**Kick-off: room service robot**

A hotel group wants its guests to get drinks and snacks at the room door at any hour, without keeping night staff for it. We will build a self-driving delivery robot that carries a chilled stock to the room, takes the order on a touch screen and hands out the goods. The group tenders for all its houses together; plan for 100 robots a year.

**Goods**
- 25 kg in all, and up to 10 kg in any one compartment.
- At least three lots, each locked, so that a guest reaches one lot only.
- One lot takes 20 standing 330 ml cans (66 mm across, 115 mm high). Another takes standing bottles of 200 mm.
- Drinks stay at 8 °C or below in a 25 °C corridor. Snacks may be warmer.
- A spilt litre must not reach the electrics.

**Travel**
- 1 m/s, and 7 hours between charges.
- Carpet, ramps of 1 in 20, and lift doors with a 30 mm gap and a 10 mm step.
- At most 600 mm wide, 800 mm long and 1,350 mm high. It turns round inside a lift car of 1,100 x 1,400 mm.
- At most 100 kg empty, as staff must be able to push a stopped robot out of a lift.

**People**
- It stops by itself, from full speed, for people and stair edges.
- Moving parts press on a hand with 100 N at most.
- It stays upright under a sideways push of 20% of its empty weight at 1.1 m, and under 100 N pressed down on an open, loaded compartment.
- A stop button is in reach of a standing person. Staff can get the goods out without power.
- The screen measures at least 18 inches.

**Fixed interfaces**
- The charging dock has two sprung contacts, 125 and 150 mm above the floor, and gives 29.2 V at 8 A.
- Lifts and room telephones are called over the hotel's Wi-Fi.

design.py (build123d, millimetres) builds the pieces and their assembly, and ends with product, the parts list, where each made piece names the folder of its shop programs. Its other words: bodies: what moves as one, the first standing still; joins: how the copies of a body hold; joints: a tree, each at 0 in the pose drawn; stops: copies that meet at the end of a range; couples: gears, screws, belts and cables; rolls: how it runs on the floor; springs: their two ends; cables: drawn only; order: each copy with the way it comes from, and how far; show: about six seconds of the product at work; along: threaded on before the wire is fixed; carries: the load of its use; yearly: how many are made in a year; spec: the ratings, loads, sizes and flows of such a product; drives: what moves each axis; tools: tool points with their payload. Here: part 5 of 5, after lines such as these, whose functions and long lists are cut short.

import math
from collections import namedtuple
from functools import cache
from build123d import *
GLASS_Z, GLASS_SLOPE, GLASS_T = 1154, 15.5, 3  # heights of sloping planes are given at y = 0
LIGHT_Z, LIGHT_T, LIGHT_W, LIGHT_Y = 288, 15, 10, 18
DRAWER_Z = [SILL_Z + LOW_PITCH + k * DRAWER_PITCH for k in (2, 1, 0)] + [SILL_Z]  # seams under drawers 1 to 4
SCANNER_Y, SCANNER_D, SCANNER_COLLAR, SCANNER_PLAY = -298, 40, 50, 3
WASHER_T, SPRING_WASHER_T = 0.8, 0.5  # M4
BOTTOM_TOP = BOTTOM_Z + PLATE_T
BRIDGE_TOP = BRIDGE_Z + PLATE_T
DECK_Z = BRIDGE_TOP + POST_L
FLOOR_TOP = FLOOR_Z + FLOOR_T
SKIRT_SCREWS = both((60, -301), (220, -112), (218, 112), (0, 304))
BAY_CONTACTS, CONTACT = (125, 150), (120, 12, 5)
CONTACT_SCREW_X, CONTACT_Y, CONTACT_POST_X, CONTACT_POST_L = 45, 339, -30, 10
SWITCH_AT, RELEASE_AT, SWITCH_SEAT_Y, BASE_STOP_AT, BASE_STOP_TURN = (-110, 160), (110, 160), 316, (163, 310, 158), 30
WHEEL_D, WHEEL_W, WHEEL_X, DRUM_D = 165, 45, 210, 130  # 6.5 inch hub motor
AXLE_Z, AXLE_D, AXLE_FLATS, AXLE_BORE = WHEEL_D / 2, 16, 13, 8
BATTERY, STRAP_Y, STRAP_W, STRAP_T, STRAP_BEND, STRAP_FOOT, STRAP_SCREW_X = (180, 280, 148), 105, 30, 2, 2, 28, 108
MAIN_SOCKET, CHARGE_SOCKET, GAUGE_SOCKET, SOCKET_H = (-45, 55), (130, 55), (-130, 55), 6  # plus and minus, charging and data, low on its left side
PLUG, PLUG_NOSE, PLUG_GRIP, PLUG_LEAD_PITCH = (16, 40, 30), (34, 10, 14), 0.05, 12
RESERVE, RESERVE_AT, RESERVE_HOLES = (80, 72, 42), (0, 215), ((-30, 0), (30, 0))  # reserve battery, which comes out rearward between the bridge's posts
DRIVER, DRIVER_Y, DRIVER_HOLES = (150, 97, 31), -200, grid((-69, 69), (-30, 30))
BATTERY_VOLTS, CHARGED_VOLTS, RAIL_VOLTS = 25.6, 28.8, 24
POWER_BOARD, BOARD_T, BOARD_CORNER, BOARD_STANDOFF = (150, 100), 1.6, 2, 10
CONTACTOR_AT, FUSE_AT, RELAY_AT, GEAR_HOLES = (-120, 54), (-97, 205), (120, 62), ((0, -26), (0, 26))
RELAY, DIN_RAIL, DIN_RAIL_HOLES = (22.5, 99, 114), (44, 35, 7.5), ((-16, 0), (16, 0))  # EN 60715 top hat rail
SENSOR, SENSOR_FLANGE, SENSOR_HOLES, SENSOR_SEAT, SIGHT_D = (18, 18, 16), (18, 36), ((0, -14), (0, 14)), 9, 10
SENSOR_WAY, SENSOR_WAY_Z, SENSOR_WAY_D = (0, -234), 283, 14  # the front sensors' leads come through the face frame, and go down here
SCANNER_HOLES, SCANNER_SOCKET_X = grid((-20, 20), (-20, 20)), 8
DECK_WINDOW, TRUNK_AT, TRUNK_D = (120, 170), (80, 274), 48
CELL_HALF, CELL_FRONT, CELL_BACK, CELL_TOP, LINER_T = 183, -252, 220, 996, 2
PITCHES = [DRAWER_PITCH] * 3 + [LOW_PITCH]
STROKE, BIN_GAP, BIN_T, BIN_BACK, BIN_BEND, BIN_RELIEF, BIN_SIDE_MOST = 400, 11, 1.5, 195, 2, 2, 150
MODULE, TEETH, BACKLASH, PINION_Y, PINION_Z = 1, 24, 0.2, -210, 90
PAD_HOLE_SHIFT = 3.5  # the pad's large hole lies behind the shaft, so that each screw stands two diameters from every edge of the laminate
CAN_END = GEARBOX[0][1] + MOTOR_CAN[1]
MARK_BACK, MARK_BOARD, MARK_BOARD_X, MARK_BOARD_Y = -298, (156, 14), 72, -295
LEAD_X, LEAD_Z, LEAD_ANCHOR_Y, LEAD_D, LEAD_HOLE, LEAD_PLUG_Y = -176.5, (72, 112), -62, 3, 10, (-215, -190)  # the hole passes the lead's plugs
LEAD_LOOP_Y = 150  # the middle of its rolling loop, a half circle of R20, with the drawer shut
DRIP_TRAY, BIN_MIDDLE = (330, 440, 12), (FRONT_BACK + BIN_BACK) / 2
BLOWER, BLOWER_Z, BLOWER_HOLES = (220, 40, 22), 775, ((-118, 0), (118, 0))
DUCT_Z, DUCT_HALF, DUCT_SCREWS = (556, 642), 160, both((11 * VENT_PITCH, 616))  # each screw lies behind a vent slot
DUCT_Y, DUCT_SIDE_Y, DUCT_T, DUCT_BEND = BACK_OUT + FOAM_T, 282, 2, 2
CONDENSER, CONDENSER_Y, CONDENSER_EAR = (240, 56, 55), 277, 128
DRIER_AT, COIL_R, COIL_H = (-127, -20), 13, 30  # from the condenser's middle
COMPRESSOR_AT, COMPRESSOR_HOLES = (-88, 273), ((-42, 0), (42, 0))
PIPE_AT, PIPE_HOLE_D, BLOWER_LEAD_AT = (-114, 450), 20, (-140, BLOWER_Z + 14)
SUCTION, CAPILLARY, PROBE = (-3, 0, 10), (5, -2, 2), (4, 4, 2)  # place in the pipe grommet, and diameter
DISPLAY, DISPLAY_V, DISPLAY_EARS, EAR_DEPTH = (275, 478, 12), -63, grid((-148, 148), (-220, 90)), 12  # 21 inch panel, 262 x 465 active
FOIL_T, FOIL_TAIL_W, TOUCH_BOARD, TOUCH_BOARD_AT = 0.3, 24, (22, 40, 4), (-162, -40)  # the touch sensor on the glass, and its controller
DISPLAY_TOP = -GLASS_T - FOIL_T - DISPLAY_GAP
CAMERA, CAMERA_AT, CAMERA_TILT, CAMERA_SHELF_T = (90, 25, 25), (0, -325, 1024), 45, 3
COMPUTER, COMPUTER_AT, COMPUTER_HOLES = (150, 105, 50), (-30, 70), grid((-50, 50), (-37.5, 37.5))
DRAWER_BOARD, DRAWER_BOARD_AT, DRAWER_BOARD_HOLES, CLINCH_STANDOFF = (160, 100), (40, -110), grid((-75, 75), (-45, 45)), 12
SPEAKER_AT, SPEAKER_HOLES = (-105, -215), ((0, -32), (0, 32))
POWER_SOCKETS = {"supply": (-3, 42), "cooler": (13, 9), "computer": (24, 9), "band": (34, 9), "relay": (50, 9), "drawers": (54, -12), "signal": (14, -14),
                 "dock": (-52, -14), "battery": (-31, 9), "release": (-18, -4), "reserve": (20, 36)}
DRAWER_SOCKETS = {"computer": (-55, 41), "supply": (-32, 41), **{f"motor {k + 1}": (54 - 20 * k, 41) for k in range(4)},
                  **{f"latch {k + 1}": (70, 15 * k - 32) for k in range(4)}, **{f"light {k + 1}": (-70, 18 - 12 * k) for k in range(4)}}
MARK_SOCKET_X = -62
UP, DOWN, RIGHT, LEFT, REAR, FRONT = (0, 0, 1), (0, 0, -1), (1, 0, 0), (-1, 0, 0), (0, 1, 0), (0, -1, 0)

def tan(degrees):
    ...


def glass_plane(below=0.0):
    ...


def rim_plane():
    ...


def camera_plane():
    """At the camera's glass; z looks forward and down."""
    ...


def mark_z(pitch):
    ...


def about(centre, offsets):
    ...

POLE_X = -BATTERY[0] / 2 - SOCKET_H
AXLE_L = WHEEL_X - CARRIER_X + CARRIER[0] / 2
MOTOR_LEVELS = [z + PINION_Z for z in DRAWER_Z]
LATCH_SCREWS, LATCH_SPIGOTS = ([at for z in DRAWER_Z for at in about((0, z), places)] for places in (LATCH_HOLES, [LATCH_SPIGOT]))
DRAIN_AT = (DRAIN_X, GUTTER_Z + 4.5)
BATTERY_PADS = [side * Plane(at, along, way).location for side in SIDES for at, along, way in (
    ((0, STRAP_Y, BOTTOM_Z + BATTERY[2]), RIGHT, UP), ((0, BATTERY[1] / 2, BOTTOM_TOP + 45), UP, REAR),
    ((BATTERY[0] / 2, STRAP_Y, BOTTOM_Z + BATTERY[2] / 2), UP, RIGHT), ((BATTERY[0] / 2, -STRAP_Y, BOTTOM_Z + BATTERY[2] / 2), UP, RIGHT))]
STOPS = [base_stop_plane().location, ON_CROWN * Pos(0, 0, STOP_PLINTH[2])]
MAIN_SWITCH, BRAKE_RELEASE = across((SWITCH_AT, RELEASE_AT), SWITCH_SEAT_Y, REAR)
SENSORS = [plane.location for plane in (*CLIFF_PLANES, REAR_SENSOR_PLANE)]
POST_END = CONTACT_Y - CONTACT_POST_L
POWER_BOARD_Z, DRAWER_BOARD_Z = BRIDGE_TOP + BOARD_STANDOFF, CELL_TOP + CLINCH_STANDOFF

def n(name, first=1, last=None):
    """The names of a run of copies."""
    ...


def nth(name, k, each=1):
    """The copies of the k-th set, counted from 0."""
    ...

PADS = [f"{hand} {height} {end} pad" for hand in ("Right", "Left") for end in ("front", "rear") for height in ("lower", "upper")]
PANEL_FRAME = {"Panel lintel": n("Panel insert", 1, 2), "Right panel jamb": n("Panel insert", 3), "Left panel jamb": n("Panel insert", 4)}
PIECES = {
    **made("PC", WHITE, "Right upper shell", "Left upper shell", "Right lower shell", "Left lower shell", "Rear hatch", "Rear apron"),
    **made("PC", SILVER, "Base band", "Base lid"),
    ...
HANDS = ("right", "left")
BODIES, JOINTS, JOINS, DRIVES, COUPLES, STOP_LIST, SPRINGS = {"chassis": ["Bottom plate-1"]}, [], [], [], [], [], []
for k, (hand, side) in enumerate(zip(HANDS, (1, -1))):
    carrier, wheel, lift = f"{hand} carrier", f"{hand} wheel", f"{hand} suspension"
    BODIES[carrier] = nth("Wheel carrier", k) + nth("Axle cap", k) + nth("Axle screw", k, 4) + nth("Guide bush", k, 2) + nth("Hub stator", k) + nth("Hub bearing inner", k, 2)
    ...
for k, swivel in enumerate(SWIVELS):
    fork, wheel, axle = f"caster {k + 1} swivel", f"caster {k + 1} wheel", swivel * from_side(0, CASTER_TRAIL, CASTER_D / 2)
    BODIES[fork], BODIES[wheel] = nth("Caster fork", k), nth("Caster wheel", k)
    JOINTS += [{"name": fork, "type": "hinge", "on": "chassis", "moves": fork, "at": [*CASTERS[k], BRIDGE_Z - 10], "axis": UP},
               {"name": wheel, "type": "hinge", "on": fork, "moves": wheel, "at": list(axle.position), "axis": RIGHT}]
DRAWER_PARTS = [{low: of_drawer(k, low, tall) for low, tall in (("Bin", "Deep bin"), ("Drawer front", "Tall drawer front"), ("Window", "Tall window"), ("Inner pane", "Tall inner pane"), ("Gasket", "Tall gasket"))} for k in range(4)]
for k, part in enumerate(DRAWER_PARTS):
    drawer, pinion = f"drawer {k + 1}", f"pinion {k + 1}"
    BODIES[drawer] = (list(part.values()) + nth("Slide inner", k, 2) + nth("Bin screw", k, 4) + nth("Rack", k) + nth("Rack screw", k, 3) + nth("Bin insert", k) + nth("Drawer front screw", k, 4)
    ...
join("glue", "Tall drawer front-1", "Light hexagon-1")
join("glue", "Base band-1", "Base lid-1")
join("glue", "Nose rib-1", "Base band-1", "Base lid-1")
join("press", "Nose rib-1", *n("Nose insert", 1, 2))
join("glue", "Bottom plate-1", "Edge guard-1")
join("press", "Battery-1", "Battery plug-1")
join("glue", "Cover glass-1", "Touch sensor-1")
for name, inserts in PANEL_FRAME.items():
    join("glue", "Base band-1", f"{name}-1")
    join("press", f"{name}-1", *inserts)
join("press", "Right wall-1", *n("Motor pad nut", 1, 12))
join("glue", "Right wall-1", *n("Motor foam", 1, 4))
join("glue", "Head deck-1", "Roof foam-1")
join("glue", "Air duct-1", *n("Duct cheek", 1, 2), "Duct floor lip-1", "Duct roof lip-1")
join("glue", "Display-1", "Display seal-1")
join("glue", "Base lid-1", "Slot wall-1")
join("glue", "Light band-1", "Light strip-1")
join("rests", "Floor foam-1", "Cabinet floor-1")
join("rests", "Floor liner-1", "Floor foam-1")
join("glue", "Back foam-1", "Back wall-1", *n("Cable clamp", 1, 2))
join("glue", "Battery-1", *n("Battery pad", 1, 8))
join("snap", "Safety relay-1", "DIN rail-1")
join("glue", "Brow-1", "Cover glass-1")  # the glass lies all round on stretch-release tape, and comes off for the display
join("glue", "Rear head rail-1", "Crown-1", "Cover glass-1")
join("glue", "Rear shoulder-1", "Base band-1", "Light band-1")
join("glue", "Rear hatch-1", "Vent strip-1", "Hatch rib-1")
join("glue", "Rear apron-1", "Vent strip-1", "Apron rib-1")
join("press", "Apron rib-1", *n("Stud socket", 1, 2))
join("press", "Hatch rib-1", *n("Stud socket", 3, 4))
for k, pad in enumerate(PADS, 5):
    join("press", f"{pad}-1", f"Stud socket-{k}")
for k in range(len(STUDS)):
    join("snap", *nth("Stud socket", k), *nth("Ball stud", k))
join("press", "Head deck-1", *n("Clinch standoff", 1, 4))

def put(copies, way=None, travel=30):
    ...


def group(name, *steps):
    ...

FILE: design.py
def wheel_steps(k):
    hub = nth("Hub stator", k) + nth("Hub rotor", k) + nth("Hub tyre", k) + nth("Hub bearing inner", k, 2) + nth("Hub bearing outer", k, 2)
    return [group(f"wheel {k + 1}", put(nth("Wheel carrier", k)), put(nth("Guide bush", k, 2), UP, 50), put(hub, DOWN, 130), put(nth("Axle cap", k), DOWN), put(nth("Axle screw", k, 4), DOWN),
                  put(nth("Wheel spring", k, 2), UP), put(nth("Guide post", k, 2), UP, 170), put(nth("Droop buffer", k, 2), DOWN, 45), put(nth("Bump buffer", k, 2), UP, 45)),
            put(f"@wheel {k + 1}", UP, 200), put(n("Bottom screw", 9 + 2 * k, 10 + 2 * k), DOWN)]


def bridge_steps(k, *fittings):
    casters = [put([f"Caster {part}-{c}" for part in ("stem", "fork", "wheel")], DOWN, 40) for c in (k + 1, k + 3)]
    return [group(f"bridge {k + 1}", put(nth("Caster bridge", k)), put(nth("Post", k, 4), DOWN), put(nth("Bridge screw", k, 4), UP), put(n("Post", 9 + 3 * k, 11 + 3 * k), UP),
                  put(n("Bridge screw", 9 + 3 * k, 11 + 3 * k), DOWN), *casters, put([f"Caster nut-{c}" for c in (k + 1, k + 3)], UP), *fittings),
            put(f"@bridge {k + 1}", UP, 200), put(nth("Bottom screw", k, 4), DOWN)]


def fitting_steps(copies, nut, place):
    way = Plane(place).z_dir
    return [put(copies, way, 50), put(f"Ring nut-{nut}", -way, 45)]


def sensor_steps(k, copy, way):
    return [put(copy, way, 50), put(nth("Cliff sensor screw", k, 2), Plane(SENSORS[k]).z_dir)]


def wall_steps(k, way, *fittings):
    hand = HANDS[k].capitalize()
    return [group(f"{HANDS[k]} wall", put(f"{hand} wall-1"), put(nth("Slide nut", k, 4), way), put(nth("Stud standoff", k, 4), -Vector(way)), put(nth("Ball stud", k + 1, 4), way),
                  *fittings, put(f"{hand} foam-1", way), put(f"Cable clamp-{k + 3}", way)),
            put(f"@{HANDS[k]} wall", UP, 740), put(nth("Wall screw", k, 4), way), put([f"Corner foam-{k + 1}", f"Upright foam-{k + 1}"], way)]


def drive_steps(k):
    return [group(f"drive {k + 1}", put(nth("Gearmotor", k) + nth("Gearmotor shaft", k)), put(nth("Pinion", k), LEFT), put(nth("Pinion screw", k), UP, 10),
                  {"put": nth("Motor pad", k), "path": [[0, -PAD_HOLE_SHIFT, 0], [-40, 0, 0]]}, put(nth("Motor screw", k, 4), LEFT)),
            put(f"@drive {k + 1}", RIGHT, 60), put(nth("Motor pad washer", k, 3), RIGHT, 40), put(nth("Motor pad screw", k, 3), RIGHT, 40)]


def drawer_steps(k):
    part = DRAWER_PARTS[k]
    marks = nth("Light mark", k, 2) + (n("Light hexagon") if k == 3 else [])
    return [group(f"front {k + 1}", put(part["Drawer front"]), put(part["Window"], FRONT, 40), put(marks, FRONT), put(nth("Mark board", k), REAR, 50), put(nth("Mark board screw", k, 2), REAR, 50)),
            group(f"pane {k + 1}", put(part["Inner pane"]), put(part["Gasket"], REAR), put(nth("Pane grommet", k), REAR)),
            group(f"insert {k + 1}", put(nth("Bin insert", k)), put(nth("Insert rib", k, 3), DOWN, 50)),
            group(f"stop {k + 1}", put(nth("Stop block", k)), put(nth("Stop pad", k), FRONT)),
            group(f"tray {k + 1}", put(part["Bin"]), put(nth("Rack", k) + nth("Strike", k), RIGHT), put(nth("Rack screw", k, 3) + nth("Strike screw", k, 2), LEFT),
                  put(nth("Cable clip", k, 2) + nth("Lead plug", k), LEFT),
                  put(f"Slide inner-{2 * k + 1}", RIGHT), put(n("Bin screw", 4 * k + 1, 4 * k + 2), LEFT), put(f"Slide inner-{2 * k + 2}", LEFT), put(n("Bin screw", 4 * k + 3, 4 * k + 4), RIGHT),
                  put(f"@pane {k + 1}", FRONT), put(f"@front {k + 1}", FRONT), put(nth("Drawer front screw", k, 4), REAR), put(nth("Drip tray", k), UP, 260), put(f"@insert {k + 1}", UP, 260))]


def stop_steps(k):
    """The drawer slides in, and its stop is set behind the face frame from above, before the next drawer's slides go in."""
    return [put(f"@tray {k + 1}", FRONT, 540), put(f"@stop {k + 1}", UP, CELL_TOP - DRAWER_Z[k]), put(nth("Stop block screw", k, 2), RIGHT)]


def slide_steps(k):
    return [put(f"{name}-{2 * k + hand}", way) for hand, way in ((1, LEFT), (2, RIGHT)) for name in ("Slide outer", "Front slide screw", "Rear slide screw")]


def strip_steps(k, way):
    name, inward = f"{HANDS[k]} strip", -Vector(way)
    return [group(name, put(f"{HANDS[k].capitalize()} waist strip-1"), put(nth("Cover insert", k, 2), inward)),
            put(f"@{name}", way, 60), put(nth("Cover washer", k, 2), inward), put(nth("Cover screw", k, 2), inward)]


def socket_steps(rib, sockets, way):
    return [group(rib.lower(), put(f"{rib}-1"), put(sockets, -Vector(way))), put(f"@{rib.lower()}", way, 60)]

def cover_steps(k, way):
    """The frame is the fixture: pads sit on their studs, and the shells are bonded to them against the steps of the screwed waist strip."""
    hand = HANDS[k].capitalize()
    pads = [step for j in range(4 * k, 4 * k + 4) for step in socket_steps(PADS[j], nth("Stud socket", 4 + j), way)]
    return [*pads, put(f"{hand} lower shell-1", way, 80), put(f"{hand} upper shell-1", way, 280)]


GLASS_UP, CROWN_UP, CAMERA_UP = glass_plane().z_dir, rim_plane().z_dir, camera_plane().y_dir
ORDER = [
    put("Bottom plate-1"), put("Edge guard-1", UP),
    put(["DIN rail-1", "Contactor-1"], UP), put(n("Switchgear screw", 1, 2) + n("DIN rail screw", 1, 2), UP),
    put("Safety relay-1", UP),
    put("Reserve battery-1", UP), put(n("Reserve battery screw", 1, 2), DOWN),
    *wheel_steps(0), *wheel_steps(1),
    *bridge_steps(0, put("Wheel driver-1", UP, 90), put(n("Driver screw", 1, 4), UP)),
    *bridge_steps(1, put(n("Board standoff", 1, 4), UP), put(["Power board-1", "Main fuse-1"], UP, 90), put(n("Power board screw", 1, 4) + n("Switchgear screw", 3, 4), UP)),
    group("deck", put("Base deck-1"), put("Deck grommet-1", UP), put(n("Lid standoff", 1, 4), UP),
          put(n("Post", 15, 17) + n("Slim post", 1, 2), UP), put(n("Deck screw", 11, 15), DOWN)),
    put("@deck", UP, 40), put(n("Deck screw", 1, 10), UP),
    *[group(name.lower(), put(f"{name}-1"), put(inserts, REAR)) for name, inserts in PANEL_FRAME.items()],
    group("nose", put("Nose rib-1"), put(n("Nose insert", 1, 2), DOWN)),
    group("base cover", put("Base band-1"), *[put(f"@{name.lower()}", FRONT, 120) for name in PANEL_FRAME], put("@nose", REAR, 80), put("Base lid-1", UP, 60),
          put("Right shoulder-1", UP, 100), put("Left shoulder-1", UP, 100), put("Rear shoulder-1", UP), put("Slot wall-1", (0, -1, 0.5), 100)),
    put("@base cover", UP, 260), put(n("Lid screw", 1, 4) + n("Shoulder screw", 1, 2), UP, 90), put(n("Nose screw", 1, 2), DOWN, 180),
    group("scanner", put("Scanner bracket-1"), put("Laser scanner-1", UP), put(n("Scanner screw", 1, 4), DOWN)),
    put("@scanner", DOWN, 250), put(n("Bracket screw", 1, 2), DOWN, 180),
    put("Skirt-1", DOWN, 110), put(n("Skirt screw", 1, len(SKIRT_SCREWS)), DOWN),
    group("battery", put("Battery tray-1"), put("Battery-1", UP), put("Battery plug-1", LEFT), *[put(f"Battery pad-{k}", Plane(at).z_dir) for k, at in enumerate(BATTERY_PADS, 1)],
          put(n("Battery strap", 1, 2), UP, 160), put(n("Strap screw", 1, 4), UP)),
    put("@battery", DOWN, 180), put(n("Battery tray screw", 1, 6), DOWN),
    group("light", put("Light band-1"), put("Light strip-1", UP)), put("@light", UP),
    group("floor", put("Cabinet floor-1"), put(["Trunk grommet-1", "Floor grommet-1"], UP), put(n("Thermal break", 1, 2), UP), put(n("Front upright", 1, 2) + n("Rear upright", 1, 2), UP), put(n("Upright screw", 1, 4), DOWN),
          put(["Compressor-1", "Water tray-1"], UP), put(n("Machine bay screw", 1, 4), UP)),
    put("@floor", UP, 60), put(n("Floor screw", 1, 5), UP), put("Floor foam-1", UP, 740), put("Floor liner-1", UP, 740), put(n("Floor plug", 1, 5), UP),
    *wall_steps(0, RIGHT, put(n("Motor pad nut", 1, 12) + n("Drawer latch", 1, 4), LEFT), put(n("Latch screw", 1, 8) + n("Motor foam", 1, 4), RIGHT)),
    *wall_steps(1, LEFT, put(n("Wall grommet", 1, 4), LEFT)),
    group("duct", put("Air duct-1"), put(n("Duct standoff", 1, 2), FRONT), put(n("Door standoff", 1, 2), REAR), put("Condenser-1", DOWN), put(n("Condenser screw", 1, 2), DOWN),
          put(["Duct floor lip-1", "Duct roof lip-1"], REAR, 60), put("Duct cheek-1", RIGHT), put("Duct cheek-2", LEFT)),
    group("back wall", put("Back wall-1"), put(["Wall grommet-5", "Pipe grommet-1"], REAR), put("Back foam-1", REAR), put(n("Cable clamp", 1, 2), REAR),
          put("Drip gutter-1", FRONT, 50), put(n("Gutter screw", 1, 2), FRONT), put(["Evaporator-1", "Blower-1"], FRONT),
          put(n("Cooler screw", 1, 6), FRONT), put("@duct", REAR, 40), put(n("Duct screw", 1, 2), FRONT)),
    put("@back wall", UP, 740), put(n("Wall screw", 9, 12) + n("Ball stud", 1, 4), REAR),
    *strip_steps(0, RIGHT), *strip_steps(1, LEFT),
    put(n("Pinion guard", 1, 4), LEFT), put(n("Guard screw", 1, 4), LEFT), *slide_steps(3),
    group("sill", put("Sill-1"), *sensor_steps(0, "Cliff sensor-1", REAR), *sensor_steps(1, "Cliff sensor-2", REAR)),
    group("face", put("Face frame-1"), put("Face grommet-1", FRONT), put("@sill", FRONT), put(n("Sill screw", 1, 2), REAR)),
    put("@face", FRONT, 120), put(n("Face screw", 1, 10), FRONT),
    *[step for k in range(4) for step in drawer_steps(k)],
    *stop_steps(3), *slide_steps(2), *stop_steps(2), *slide_steps(1), *stop_steps(1), put("Divider-1", UP, 160), *slide_steps(0), *stop_steps(0),
    group("head deck", put("Head deck-1"), put(n("Clinch standoff", 1, 4), DOWN), put("Drawer board-1", UP), put(n("Drawer board screw", 1, 4), UP),
          put(["Computer-1", "Loudspeaker-1"], UP), put(n("Computer screw", 1, 4), DOWN), put(n("Loudspeaker screw", 1, 2), UP),
          put(n("Short head standoff", 1, 2) + n("Long head standoff", 1, 2) + n("Rear head standoff", 1, 2), UP), put("Roof foam-1", DOWN)),
    put(n("Thermal break", 3, 4), UP), put("@head deck", UP), put(n("Upright screw", 5, 8), UP),
    *[step for k in range(4) for step in drive_steps(k)],
    group("head", put("Brow-1"), put("Depth camera-1", (0, 1, 1), 60), put("Camera screw-1", -CAMERA_UP, 10), put("Right head rail-1", RIGHT, 60),
          put("Rear head rail-1", LEFT), put("Left head rail-1", LEFT, 60), put("Crown-1", CROWN_UP, 50), put("Stop plinth-1", rim_plane().y_dir, 50), *fitting_steps(["Stop button-2", "Stop collar-2"], 2, STOPS[1])),
    put("@head", UP, 100), put(n("Head screw", 1, 8), UP, 210),
    put("Display-1", GLASS_UP, 40), put(n("Display screw", 1, 4), GLASS_UP), put("Display seal-1", GLASS_UP), put(["Cover glass-1", "Touch sensor-1"], GLASS_UP),
    *cover_steps(0, RIGHT), *cover_steps(1, LEFT),
    *socket_steps("Apron rib", n("Stud socket", 1, 2), REAR), *socket_steps("Hatch rib", n("Stud socket", 3, 4), REAR),
    group("vents", put("Vent strip-1"), put(n("Door screw", 1, 2), UP)), put("@vents", REAR, 60), put(["Rear hatch-1", "Rear apron-1"], REAR, 130),
    group("rear panel", put("Rear panel-1"), put(n("Charging contact", 1, 2), REAR), put(n("Contact screw", 1, 4) + n("Contact post", 1, 2), FRONT),
          put(n("Terminal washer", 1, 2), FRONT), put(n("Terminal screw", 1, 2), FRONT),
          *sensor_steps(2, "Cliff sensor-3", FRONT), *sensor_steps(3, "Cliff sensor-4", FRONT), *sensor_steps(4, "Rear sensor-1", FRONT),
          *fitting_steps(["Stop button-1", "Stop collar-1"], 1, STOPS[0]), *fitting_steps("Main switch-1", 3, MAIN_SWITCH), *fitting_steps("Brake release-1", 4, BRAKE_RELEASE)),
    put("@rear panel", REAR, 100), put(n("Panel screw", 1, 4), REAR),
]


def through(on, stations):
    return [[on, [round(v, 2) for v in point], [round(v, 3) for v in way]] for point, way in stations]


def run(d, *corners, on="chassis"):
    """Points and directions along straight legs, each corner rounded to a little over three diameters."""
    points = [Vector(*corner) for corner in corners]
    ways = [(b - a).normalized() for a, b in zip(points, points[1:])]
    stations = [(points[0], ways[0])]
    for corner, before, after in zip(points[1:], ways, ways[1:]):
        reach = 3.2 * d * tan(before.get_angle(after) / 2)
        stations += [(corner - before * reach, before), (corner + after * reach, after)]
    return through(on, [*stations, (points[-1], ways[-1])])


def lead(d, finish, *corners):
    return {"d": d, "finish": finish, "through": run(d, *corners)}


def over(at, z):
    return at[0], at[1], z


def power_socket(name, z, aside=0):
    """The last leg of a lead that comes down from height z into a socket of the power board."""
    at = about((aside, -DRIVER_Y), [POWER_SOCKETS[name]])[0]
    return over(at, z), over(at, BOARD_TOP)


def battery_plug(k, z):
    """The first leg of a lead that rises from the battery's plug to height z."""
    at = POLE_X - PLUG[0] / 2, MAIN_SOCKET[0] + k * PLUG_LEAD_PITCH
    return over(at, MAIN_SOCKET[1] + PLUG[2] / 2), over(at, z)


def scanner_socket(side, z):
    """The first leg of a lead that hangs from the scanner to height z."""
    at = side * SCANNER_SOCKET_X, SCANNER_Y
    return over(at, DECK_Z), over(at, z)


def on_stop(k, aside):
    """The first leg of a lead from the contacts of a stop button."""
    return [tuple((STOPS[k] * Pos(*aside, z)).position) for z in (-42, -64)]


def drawer_socket(name, z):
    at = about(DRAWER_BOARD_AT, [DRAWER_SOCKETS[name]])[0]
    return over(at, z), over(at, DRAWER_BOARD_Z + BOARD_T)


def trunk(dx, dy, x, y, top_x):
    """From the base up through the floor, past the air duct at x, y, and on to the head's rear window."""
    hole = TRUNK_AT[0] + dx, TRUNK_AT[1] + dy
    return over(hole, 235), over(hole, 400), (x, y, 500), (x, y, 690), (top_x, 256, 790), (top_x, 256, 1030)


def from_evaporator(way, y):
    """The first leg of a pipe or lead that leaves the cell through the pipe grommet."""
    x, z = about(PIPE_AT, [way[:2]])[0]
    return (x, CELL_BACK - 6, z), (x, y, z)


def wheel_lead(hand, side):
    """Out of the hollow axle, with a free bow for the suspension's travel, to the wheel driver."""
    sprung = run(7, (side * (WHEEL_X - AXLE_L), 0, AXLE_Z), (side * 121, 0, AXLE_Z), (side * 121, 0, 126), on=f"{hand} carrier")
    return {"d": 7, "finish": RUBBER, "through": sprung + run(7, (side * 121, -90, 147), (side * 121, -164, 147), (side * 58, -164, 147))}


def mark_lead(k):
    """From the mark board to the plug on the bin's left side."""
    mark, low = DRAWER_Z[k] + mark_z(PITCHES[k]), DRAWER_Z[k] + LEAD_Z[0]
    corners = (MARK_SOCKET_X, MARK_BOARD_Y + BOARD_T, mark), (MARK_SOCKET_X, -276, mark), (-140, -274, low), (LEAD_X, -272, low), (LEAD_X, LEAD_PLUG_Y[0], low)
    return {"d": LEAD_D, "finish": RUBBER, "through": run(LEAD_D, *corners, on=f"drawer {k + 1}")}


def light_lead(k):
    """From that plug along the bin, round a rolling loop to the cell's wall, and up to the head."""
    (low, high), y = (DRAWER_Z[k] + z for z in LEAD_Z), -48 + 6 * k
    centre, turns = Vector(LEAD_X, LEAD_LOOP_Y, (low + high) / 2), range(0, 181, 45)
    loop = [(centre + Vector(0, 0, low - centre.Z).rotate(Axis.X, turn), Vector(REAR).rotate(Axis.X, turn)) for turn in turns]
    moving = through(f"drawer {k + 1}", [((LEAD_X, LEAD_PLUG_Y[1], low), REAR), *loop])
    above, socket = drawer_socket(f"light {k + 1}", 1035)
    fixed = run(LEAD_D, (LEAD_X, LEAD_ANCHOR_Y + 12, high), (LEAD_X, LEAD_ANCHOR_Y, high), (-213, LEAD_ANCHOR_Y, high), (-213, y, high + 30), (-213, y, 1035),
                (-60 - 5 * k, y, 1035), (-60 - 5 * k, above[1], 1035), above, socket)
    return {"d": LEAD_D, "finish": RUBBER, "through": moving + fixed}


def motor_lead(k):
    z, y = MOTOR_LEVELS[k], -34 + 8 * k
    above, socket = drawer_socket(f"motor {k + 1}", 1042)
    return lead(5, GREY_LEAD, (214, PINION_Y + CAN_END, z), (214, y, z), (214, y, 1042), (above[0], y, 1042), above, socket)


def latch_lead(k):
    (start, z), y, x = LATCH_SPIGOTS[k], 9 - 4.5 * k, 122 + 4 * k
    above, socket = drawer_socket(f"latch {k + 1}", 1026)
    return lead(3.4, RUBBER, (CELL_HALF + 6, start, z), (210, start, z), (210, y, z), (210, y, 1026), (x + 12, y, 1026), (x + 12, above[1], 1026), above, socket)


def on_sensor(k, *points):
    return [tuple((SENSORS[k] * Pos(point)).position) for point in points]


def sill_lead(k, side):
    """From a front cliff sensor through the face frame, and down inside the slot's wedge to the wheel driver."""
    x, y = side * 2.5, SENSOR_WAY[1] - 1.5
    ends = on_sensor(k, *[(0, -side * reach, 11) for reach in (SENSOR[1] / 2, 40)])
    return lead(3, RUBBER, *ends, (x, -285, SENSOR_WAY_Z), (x, y, SENSOR_WAY_Z), (x, y, DRIVER_TOP))


def to_driver(x, y=270):
    """From behind the rear panel, between battery and deck, to the wheel driver."""
    return (x, y, UNDER_DECK), (x, DRIVER_Y + 10, UNDER_DECK), (x, DRIVER_Y + 10, DRIVER_TOP)


RED, RUBBER, GREY_LEAD, YELLOW = "#c0281e plastic", "black rubber", "grey plastic", "#e8c21a plastic"
GEAR_TOP, FUSE_TOP, DRIVER_TOP, UNDER_DECK = BOTTOM_TOP + 62, BRIDGE_TOP + 32, BRIDGE_TOP + DRIVER[2], DECK_Z - 4
PLUG_TOP = DRIVER_TOP + 8
RELAY_FRONT, RELAY_REAR = (RELAY_AT[1] + way * RELAY[1] / 2 for way in (-1, 1))
SWITCH_Y, SCREW_Y, BOARD_TOP = SWITCH_SEAT_Y - 34, POST_END - SPRING_WASHER_T - 2.2, POWER_BOARD_Z + BOARD_T
CAMERA_END = (camera_plane().location * Pos(0, 0, -CAMERA[2] / 2)).position
DISPLAY_END = (glass_plane().location * Pos(0, 40, DISPLAY_TOP - DISPLAY[2] - 6)).position
TOUCH_ENDS = [tuple((glass_plane().location * Pos(TOUCH_BOARD_AT[0], TOUCH_BOARD_AT[1] + v, -GLASS_T - TOUCH_BOARD[2] / 2)).position) for v in (TOUCH_BOARD[1] / 2, 65)]
COMPUTER_FRONT, COMPUTER_REAR = (COMPUTER_AT[1] + way * COMPUTER[1] / 2 for way in (-1, 1))
COIL_END = DRIER_AT[0] + COIL_R - 2, CONDENSER_Y + DRIER_AT[1], DUCT_Z[0] - CONDENSER[2] - COIL_H

CABLES = [
    # battery, main fuse, main switch, contactor, wheel driver and power board: 6 mm2; the battery's leads reach until its plugs are under the bottom plate
    lead(6, RED, *battery_plug(1, 166), (-99, 30, 166), (-102, 192, 166), (-102, 192, FUSE_TOP)),
    lead(6, RED, (-100, 218, FUSE_TOP), (-100, 218, 164), (-106, SWITCH_Y, 162)),
    lead(6, RED, (-114, SWITCH_Y, 160), (-120, 215, 160), (-124, 130, 138), (-124, 64, 138), (-124, 64, GEAR_TOP)),
    lead(6, RED, (-122, 40, GEAR_TOP), (-122, 40, 172), (-124, -167, 172), (0, -167, 172), (0, -167, PLUG_TOP)),
    lead(6, RUBBER, *battery_plug(-1, 172), (-114, -160, 172), (-10, -160, 172), (-10, -160, PLUG_TOP)),
    lead(6, RED, (-110, 68, GEAR_TOP), (-110, 68, 152), (-106, 160, 152), (-6, 170, 152), *power_socket("supply", 152, 4)),
    lead(6, RUBBER, *battery_plug(0, 176), (-113, 23, 176), (-110, 172, 176), *power_socket("supply", 176, -4)),
    wheel_lead("right", 1), wheel_lead("left", -1),
    # charging, and the battery's gauge; the leads to the rear panel let it be laid beside the robot, and are drawn without that slack
    lead(4, RED, (CONTACT_POST_X, SCREW_Y, BAY_CONTACTS[1]), (CONTACT_POST_X, 300, BAY_CONTACTS[1]), *power_socket("dock", BAY_CONTACTS[1], 2.5)),
    lead(4, RUBBER, (CONTACT_POST_X, SCREW_Y, BAY_CONTACTS[0]), (CONTACT_POST_X, 300, BAY_CONTACTS[0]), (-40, 270, 144), *power_socket("dock", 144, -2.5)),
    lead(5, RUBBER, (2 - BATTERY[0] / 2, *CHARGE_SOCKET), (-116, *CHARGE_SOCKET), (-116, CHARGE_SOCKET[0], 160), (-80, 170, 160), *power_socket("battery", 160)),
    lead(3, GREY_LEAD, (2 - BATTERY[0] / 2, *GAUGE_SOCKET), (-106, *GAUGE_SOCKET), (-106, GAUGE_SOCKET[0], 162), (-80, -190, 162), (-40, -190, 162), (-40, -190, DRIVER_TOP)),
    # stop circuit and brake release
    lead(5, GREY_LEAD, (112, RELAY_REAR, 142), (112, 209, 142), *power_socket("relay", 142)),
    lead(5, YELLOW, (127, RELAY_REAR, 142), (127, 150, 142), *on_stop(0, (0, 0))[::-1]),
    lead(5, YELLOW, (120, RELAY_REAR, 142), (120, 140, 142), (118, 225, 172), (90, 266, 205), *trunk(10, -8, 185, 263, 32)[1:], *on_stop(1, (0, 0))[::-1]),
    lead(4, YELLOW, (113, RELAY_FRONT, 142), (113, -4, 142), (113, -4, 178), (-106, 38, 178), (-106, 38, GEAR_TOP)),
    lead(4, YELLOW, (127, RELAY_FRONT, 142), (127, -4, 142), (112, -60, 164), (112, -200, 164), (52, -200, 164), (52, -200, DRIVER_TOP)),
    lead(3, YELLOW, (RELEASE_AT[0] + 5, SWITCH_Y, 158), (116, 200, 150), (116, 150, 134), (116, RELAY_REAR, 134)),
    lead(3, RED, *power_socket("release", 168)[::-1], (90, 200, 168), (104, 250, 160), (RELEASE_AT[0] - 5, SWITCH_Y, 158)),
    lead(3, RED, (20, RESERVE_AT[1] + RESERVE[1] / 2, 52), (20, 283, 52), (20, 283, 134), *power_socket("reserve", 134)),
    lead(3, RED, (RELEASE_AT[0], SWITCH_Y, 165), (RELEASE_AT[0], 258, 165), *on_stop(0, (4, -4))[::-1]),
    lead(3, RED, *on_stop(0, (6, 1)), (128, 252, 190), (94, 274, 205), *trunk(14, 0, 178, 248, 38)[1:], *on_stop(1, (5, -3))[::-1]),
    lead(3, RED, *on_stop(0, (3, 5.5)), (120, 200, 176), *to_driver(44, 150)),
    # sensors and bus in the base
    sill_lead(0, 1), sill_lead(1, -1),
    *[lead(3, RUBBER, *on_sensor(k, (SENSOR[0] / 2, 0, 11), (20, 0, 11)), *to_driver(x)) for k, x in ((2, 34), (3, -34))],
    lead(3, RUBBER, *on_sensor(4, (0, 0, SENSOR[2]), (0, 0, 30)), *to_driver(26)),
    lead(3, GREY_LEAD, *on_sensor(4, (-5, 0, SENSOR[2]), (-5, 0, 30)), (30, 290, 206), (92, 282, 206), *trunk(12, 8, 178, 256, 73)[1:], (73, 180, 1036), (0, 150, 1036), (0, COMPUTER_REAR, 1036)),
    # the scanner's leads reach until it is under the bottom plate, and are drawn without that slack
    lead(3, YELLOW, *scanner_socket(-1, 162), (-18, -262, 162), (-18, -235, 162), (-18, -235, DRIVER_TOP)),
    lead(5, GREY_LEAD, *scanner_socket(1, 162), (18, -262, 162), (18, -215, UNDER_DECK), (18, -75, UNDER_DECK), (30, 0, 205), (30, 190, 205), (72, 264, 205), *trunk(-8, -10, 192, 256, 52)[1:],
         (52, 160, 1030), (30, 140, 1030), (30, COMPUTER_REAR, 1030)),
    lead(4, GREY_LEAD, (10, -164, PLUG_TOP), (10, -164, 184), (10, -70, 184), (20, 0, 205), (22, 195, 205), (66, 274, 205), *trunk(-14, 0, 171, 247, 44)[1:], (44, 170, 1030), (15, 145, 1030), (15, COMPUTER_REAR, 1030)),
    # trunk, light band and cooler
    lead(6, RUBBER, *power_socket("drawers", 162)[::-1], (84, 274, 162), *trunk(4, 0, 192, 248, 80)[1:-1], (80, 256, 1056), (80, -10, 1056), *drawer_socket("supply", 1056)),
    lead(6, RUBBER, *power_socket("computer", 156)[::-1], (76, 274, 156), *trunk(-4, 0, 185, 248, 66)[1:], (66, 100, 1030), (COMPUTER_AT[0] + COMPUTER[0] / 2, 100, 1030)),
    lead(3, GREY_LEAD, *power_socket("signal", 173)[::-1], (42, 190, 173), (81, 263, 173), *trunk(1, -11, 185, 256, 59)[1:], (59, 112, 1030), (COMPUTER_AT[0] + COMPUTER[0] / 2, 112, 1030)),
    lead(3, RUBBER, *power_socket("band", 177)[::-1], (50, 240, 177), (84, 288, 177), (84, 288, LIGHT_Z + 7), (84, 318.5, LIGHT_Z + 7)),
    lead(5, RUBBER, *power_socket("cooler", 146)[::-1], (50, 250, 146), (72, 285, 146), (72, 285, 330), (COMPRESSOR_AT[0] + 26, 283, 330)),
    lead(3, RUBBER, (-80, 286, FLOOR_TOP + 98), (-80, 286, 400), (-56, 298, 460), (-56, 298, DUCT_Z[0] - CONDENSER[2])),
    lead(LEAD_D, RUBBER, (-BLOWER[0] / 2, 208, BLOWER_LEAD_AT[1]), (BLOWER_LEAD_AT[0], 208, BLOWER_LEAD_AT[1]), (BLOWER_LEAD_AT[0], 248, BLOWER_LEAD_AT[1]), (-174, 248, 700), (-174, 248, 490),
         (-140, 285, 450), (-98, 285, 400), (-98, 285, FLOOR_TOP + 98)),
    lead(PROBE[2], GREY_LEAD, *from_evaporator(PROBE, 250), (-80, 260, 420), (-80, 260, FLOOR_TOP + 98)),
    lead(5, "copper", over(COMPRESSOR_AT, FLOOR_TOP + 100), over(COMPRESSOR_AT, 400), (-9, 296, 400), (-9, 296, FLOOR_TOP + 6), (25, 296, FLOOR_TOP + 6), (25, 296, 445),
         (-112, 298, 472), (-112, 298, DUCT_Z[0] - CONDENSER[2])),
    lead(CAPILLARY[2], "copper", *from_evaporator(CAPILLARY, 250), (COIL_END[0], COIL_END[1], COIL_END[2] - 10), COIL_END),
    lead(SUCTION[2], "dark grey foam", *from_evaporator(SUCTION, 262), over(from_evaporator(SUCTION, 262)[1], FLOOR_TOP + 95)),

    lead(8, "clear", (DRAIN_AT[0], DUCT_Y + 10, DRAIN_AT[1]), (DRAIN_AT[0], 278, DRAIN_AT[1]), (DRAIN_AT[0], 278, FLOOR_TOP + 8)),
    # drawers
    *[route(k) for route in (motor_lead, latch_lead, mark_lead, light_lead) for k in range(4)],
    # head
    lead(5, GREY_LEAD, (-15, COMPUTER_FRONT, 1030), *drawer_socket("computer", 1030)),
    lead(7, RUBBER, (COMPUTER_AT[0] - COMPUTER[0] / 2, DISPLAY_END.Y, 1022), (-132, DISPLAY_END.Y, 1022), (-132, DISPLAY_END.Y, DISPLAY_END.Z), (-70, DISPLAY_END.Y, DISPLAY_END.Z)),
    lead(3, RUBBER, *TOUCH_ENDS, over(TOUCH_ENDS[1], 1034), (COMPUTER_AT[0] - COMPUTER[0] / 2, TOUCH_ENDS[1][1], 1034)),
    lead(4, RUBBER, (-CAMERA[0] / 2, CAMERA_END.Y, CAMERA_END.Z), (-60, CAMERA_END.Y, CAMERA_END.Z), (-62, -180, 1022), (-62, COMPUTER_FRONT, 1022)),
    lead(3, RUBBER, (-90, SPEAKER_AT[1] + 26, 1012), (-90, COMPUTER_FRONT, 1012)),
]

product = {
    "name": "Hotel room service delivery robot",
    "yearly": 100,
    "pieces": PIECES,
    "bodies": BODIES,
    "joins": JOINS,
    "joints": JOINTS,
    "stops": STOP_LIST,
    "couples": COUPLES,
    "springs": SPRINGS,
    "drives": DRIVES,
    # Each drawer bears 10 kg (24 cans weigh 8.6); the robot takes 25 kg in all.
    "tools": [{"on": part["Bin"], "at": [0, BIN_MIDDLE, z + BIN_GAP + BIN_T], "payload_kg": 10} for part, z in zip(DRAWER_PARTS, DRAWER_Z)],
    "rolls": {"along": FRONT, "wheels": [[f"{hand} wheel", f"Hub tyre-{k + 1}"] for k, hand in enumerate(HANDS)] + [[f"caster {k} wheel", f"Caster wheel-{k}"] for k in range(1, 5)]},
    "carries": [{"on": [part["Bin"]], "newtons": 100} for part in DRAWER_PARTS],
    # Rails
    #   battery 25.6 V 40 Ah (20 V flat, 28.8 V on the dock), through the 40 A main fuse and the main switch
    #   drive rail, at the battery's voltage, behind the contactor: wheel driver (30 A peak), which feeds the cliff sensors and the rear sensor
    #   computer rail, at the battery's voltage, 5 A fuse: the computer, which feeds display, touch controller, scanner and camera
    #   cooler rail, at the battery's voltage, 7.5 A fuse
    #   regulated rail 24 V 2.5 A, from a converter on the power board behind a 5 A fuse; its loads come to 1.7 A:
    #     safety relay and contactor coil, 1 A fuse; light band, 1 A fuse; drawer board, 2 A fuse, through an instant contact of the safety relay
    #   logic rail 5 V 1 A, made on the drawer board for its controller and the encoders
    #   charging 29.2 V 8 A, from the rear contacts through two diodes and a 10 A fuse to the battery's charge socket, which has its own fuse
    #   release rail, through a diode and a 2 A fuse on the charging line: it is live with the main switch off
    #     when the main battery is flat, the reserve battery feeds it through its own diode and 2 A fuse; the charging line fills the reserve through a diode and 22 ohm
    # Loads
    #   hub motors with their brakes and encoders: wheel driver, one cable through each hollow axle
    #   cliff sensors, rear sensor and the scanner's field output: quick-stop inputs of the wheel driver, which ramps at 1.5 m/s2 without the computer
    #   rear sensor: RS-485 cable to the computer, which steers by the beacon's bearing; with the beacon in sight it may choose the 10 mm docking field, and backs at 0.05 m/s
    #   wheel driver and the battery's gauge: CAN cable to the computer; dock voltage and the light band's switch: signal cable from the power board
    #   drawer motors with their encoders: four H-bridges of 0.81 A on the drawer board, grey cables up the right side
    #   drawer latches and their shut switches: the drawer board, black cables up the right side; light marks: its four lamp outputs, a rolling loop to each drawer
    #   stop buttons: two break contacts each, yellow cables to the safety relay; it frees the drawers and starts the ramp at once, and after 0.8 s drops the contactor and so the brakes
    #   brake release: its key opens the stop circuit, and feeds the driver's release input through the third contacts of both stop buttons (red cables), so either puts the brakes back on
    #   compressor, condenser fans, blower and temperature probe: the compressor's controller, on the cooler rail
    #   laser scanner (supply and data in one cable), depth camera, display, touch controller (USB) and loudspeaker: the computer
    # Each lead ends in a keyed plug or a ring terminal, and is drawn only as far as its socket
    "cables": CABLES,
    "order": ORDER,
    "show": [{"move": {"roll": 500}, "seconds": 1.6}, {"light": True, "seconds": 0.3},
             {"move": {"drawer 1": STROKE}, "seconds": 0.9}, {"move": {"drawer 1": 0}, "seconds": 0.6},
             {"move": {"drawer 2": STROKE}, "seconds": 0.7}, {"move": {"drawer 2": 0}, "seconds": 0.5},
             {"move": {"drawer 3": STROKE}, "seconds": 0.7}, {"move": {"drawer 3": 0}, "seconds": 0.5},
             {"move": {"drawer 4": STROKE}, "seconds": 0.9}, {"move": {"drawer 4": 0}, "seconds": 0.6}, {"move": {"roll": 0}, "seconds": 1.2}],
    "spec": {
        "size": [540, 694, 1213],
        "grams": 80000,
        "volts": BATTERY_VOLTS, "watts": 130, "run_hours": 7,
    },
}
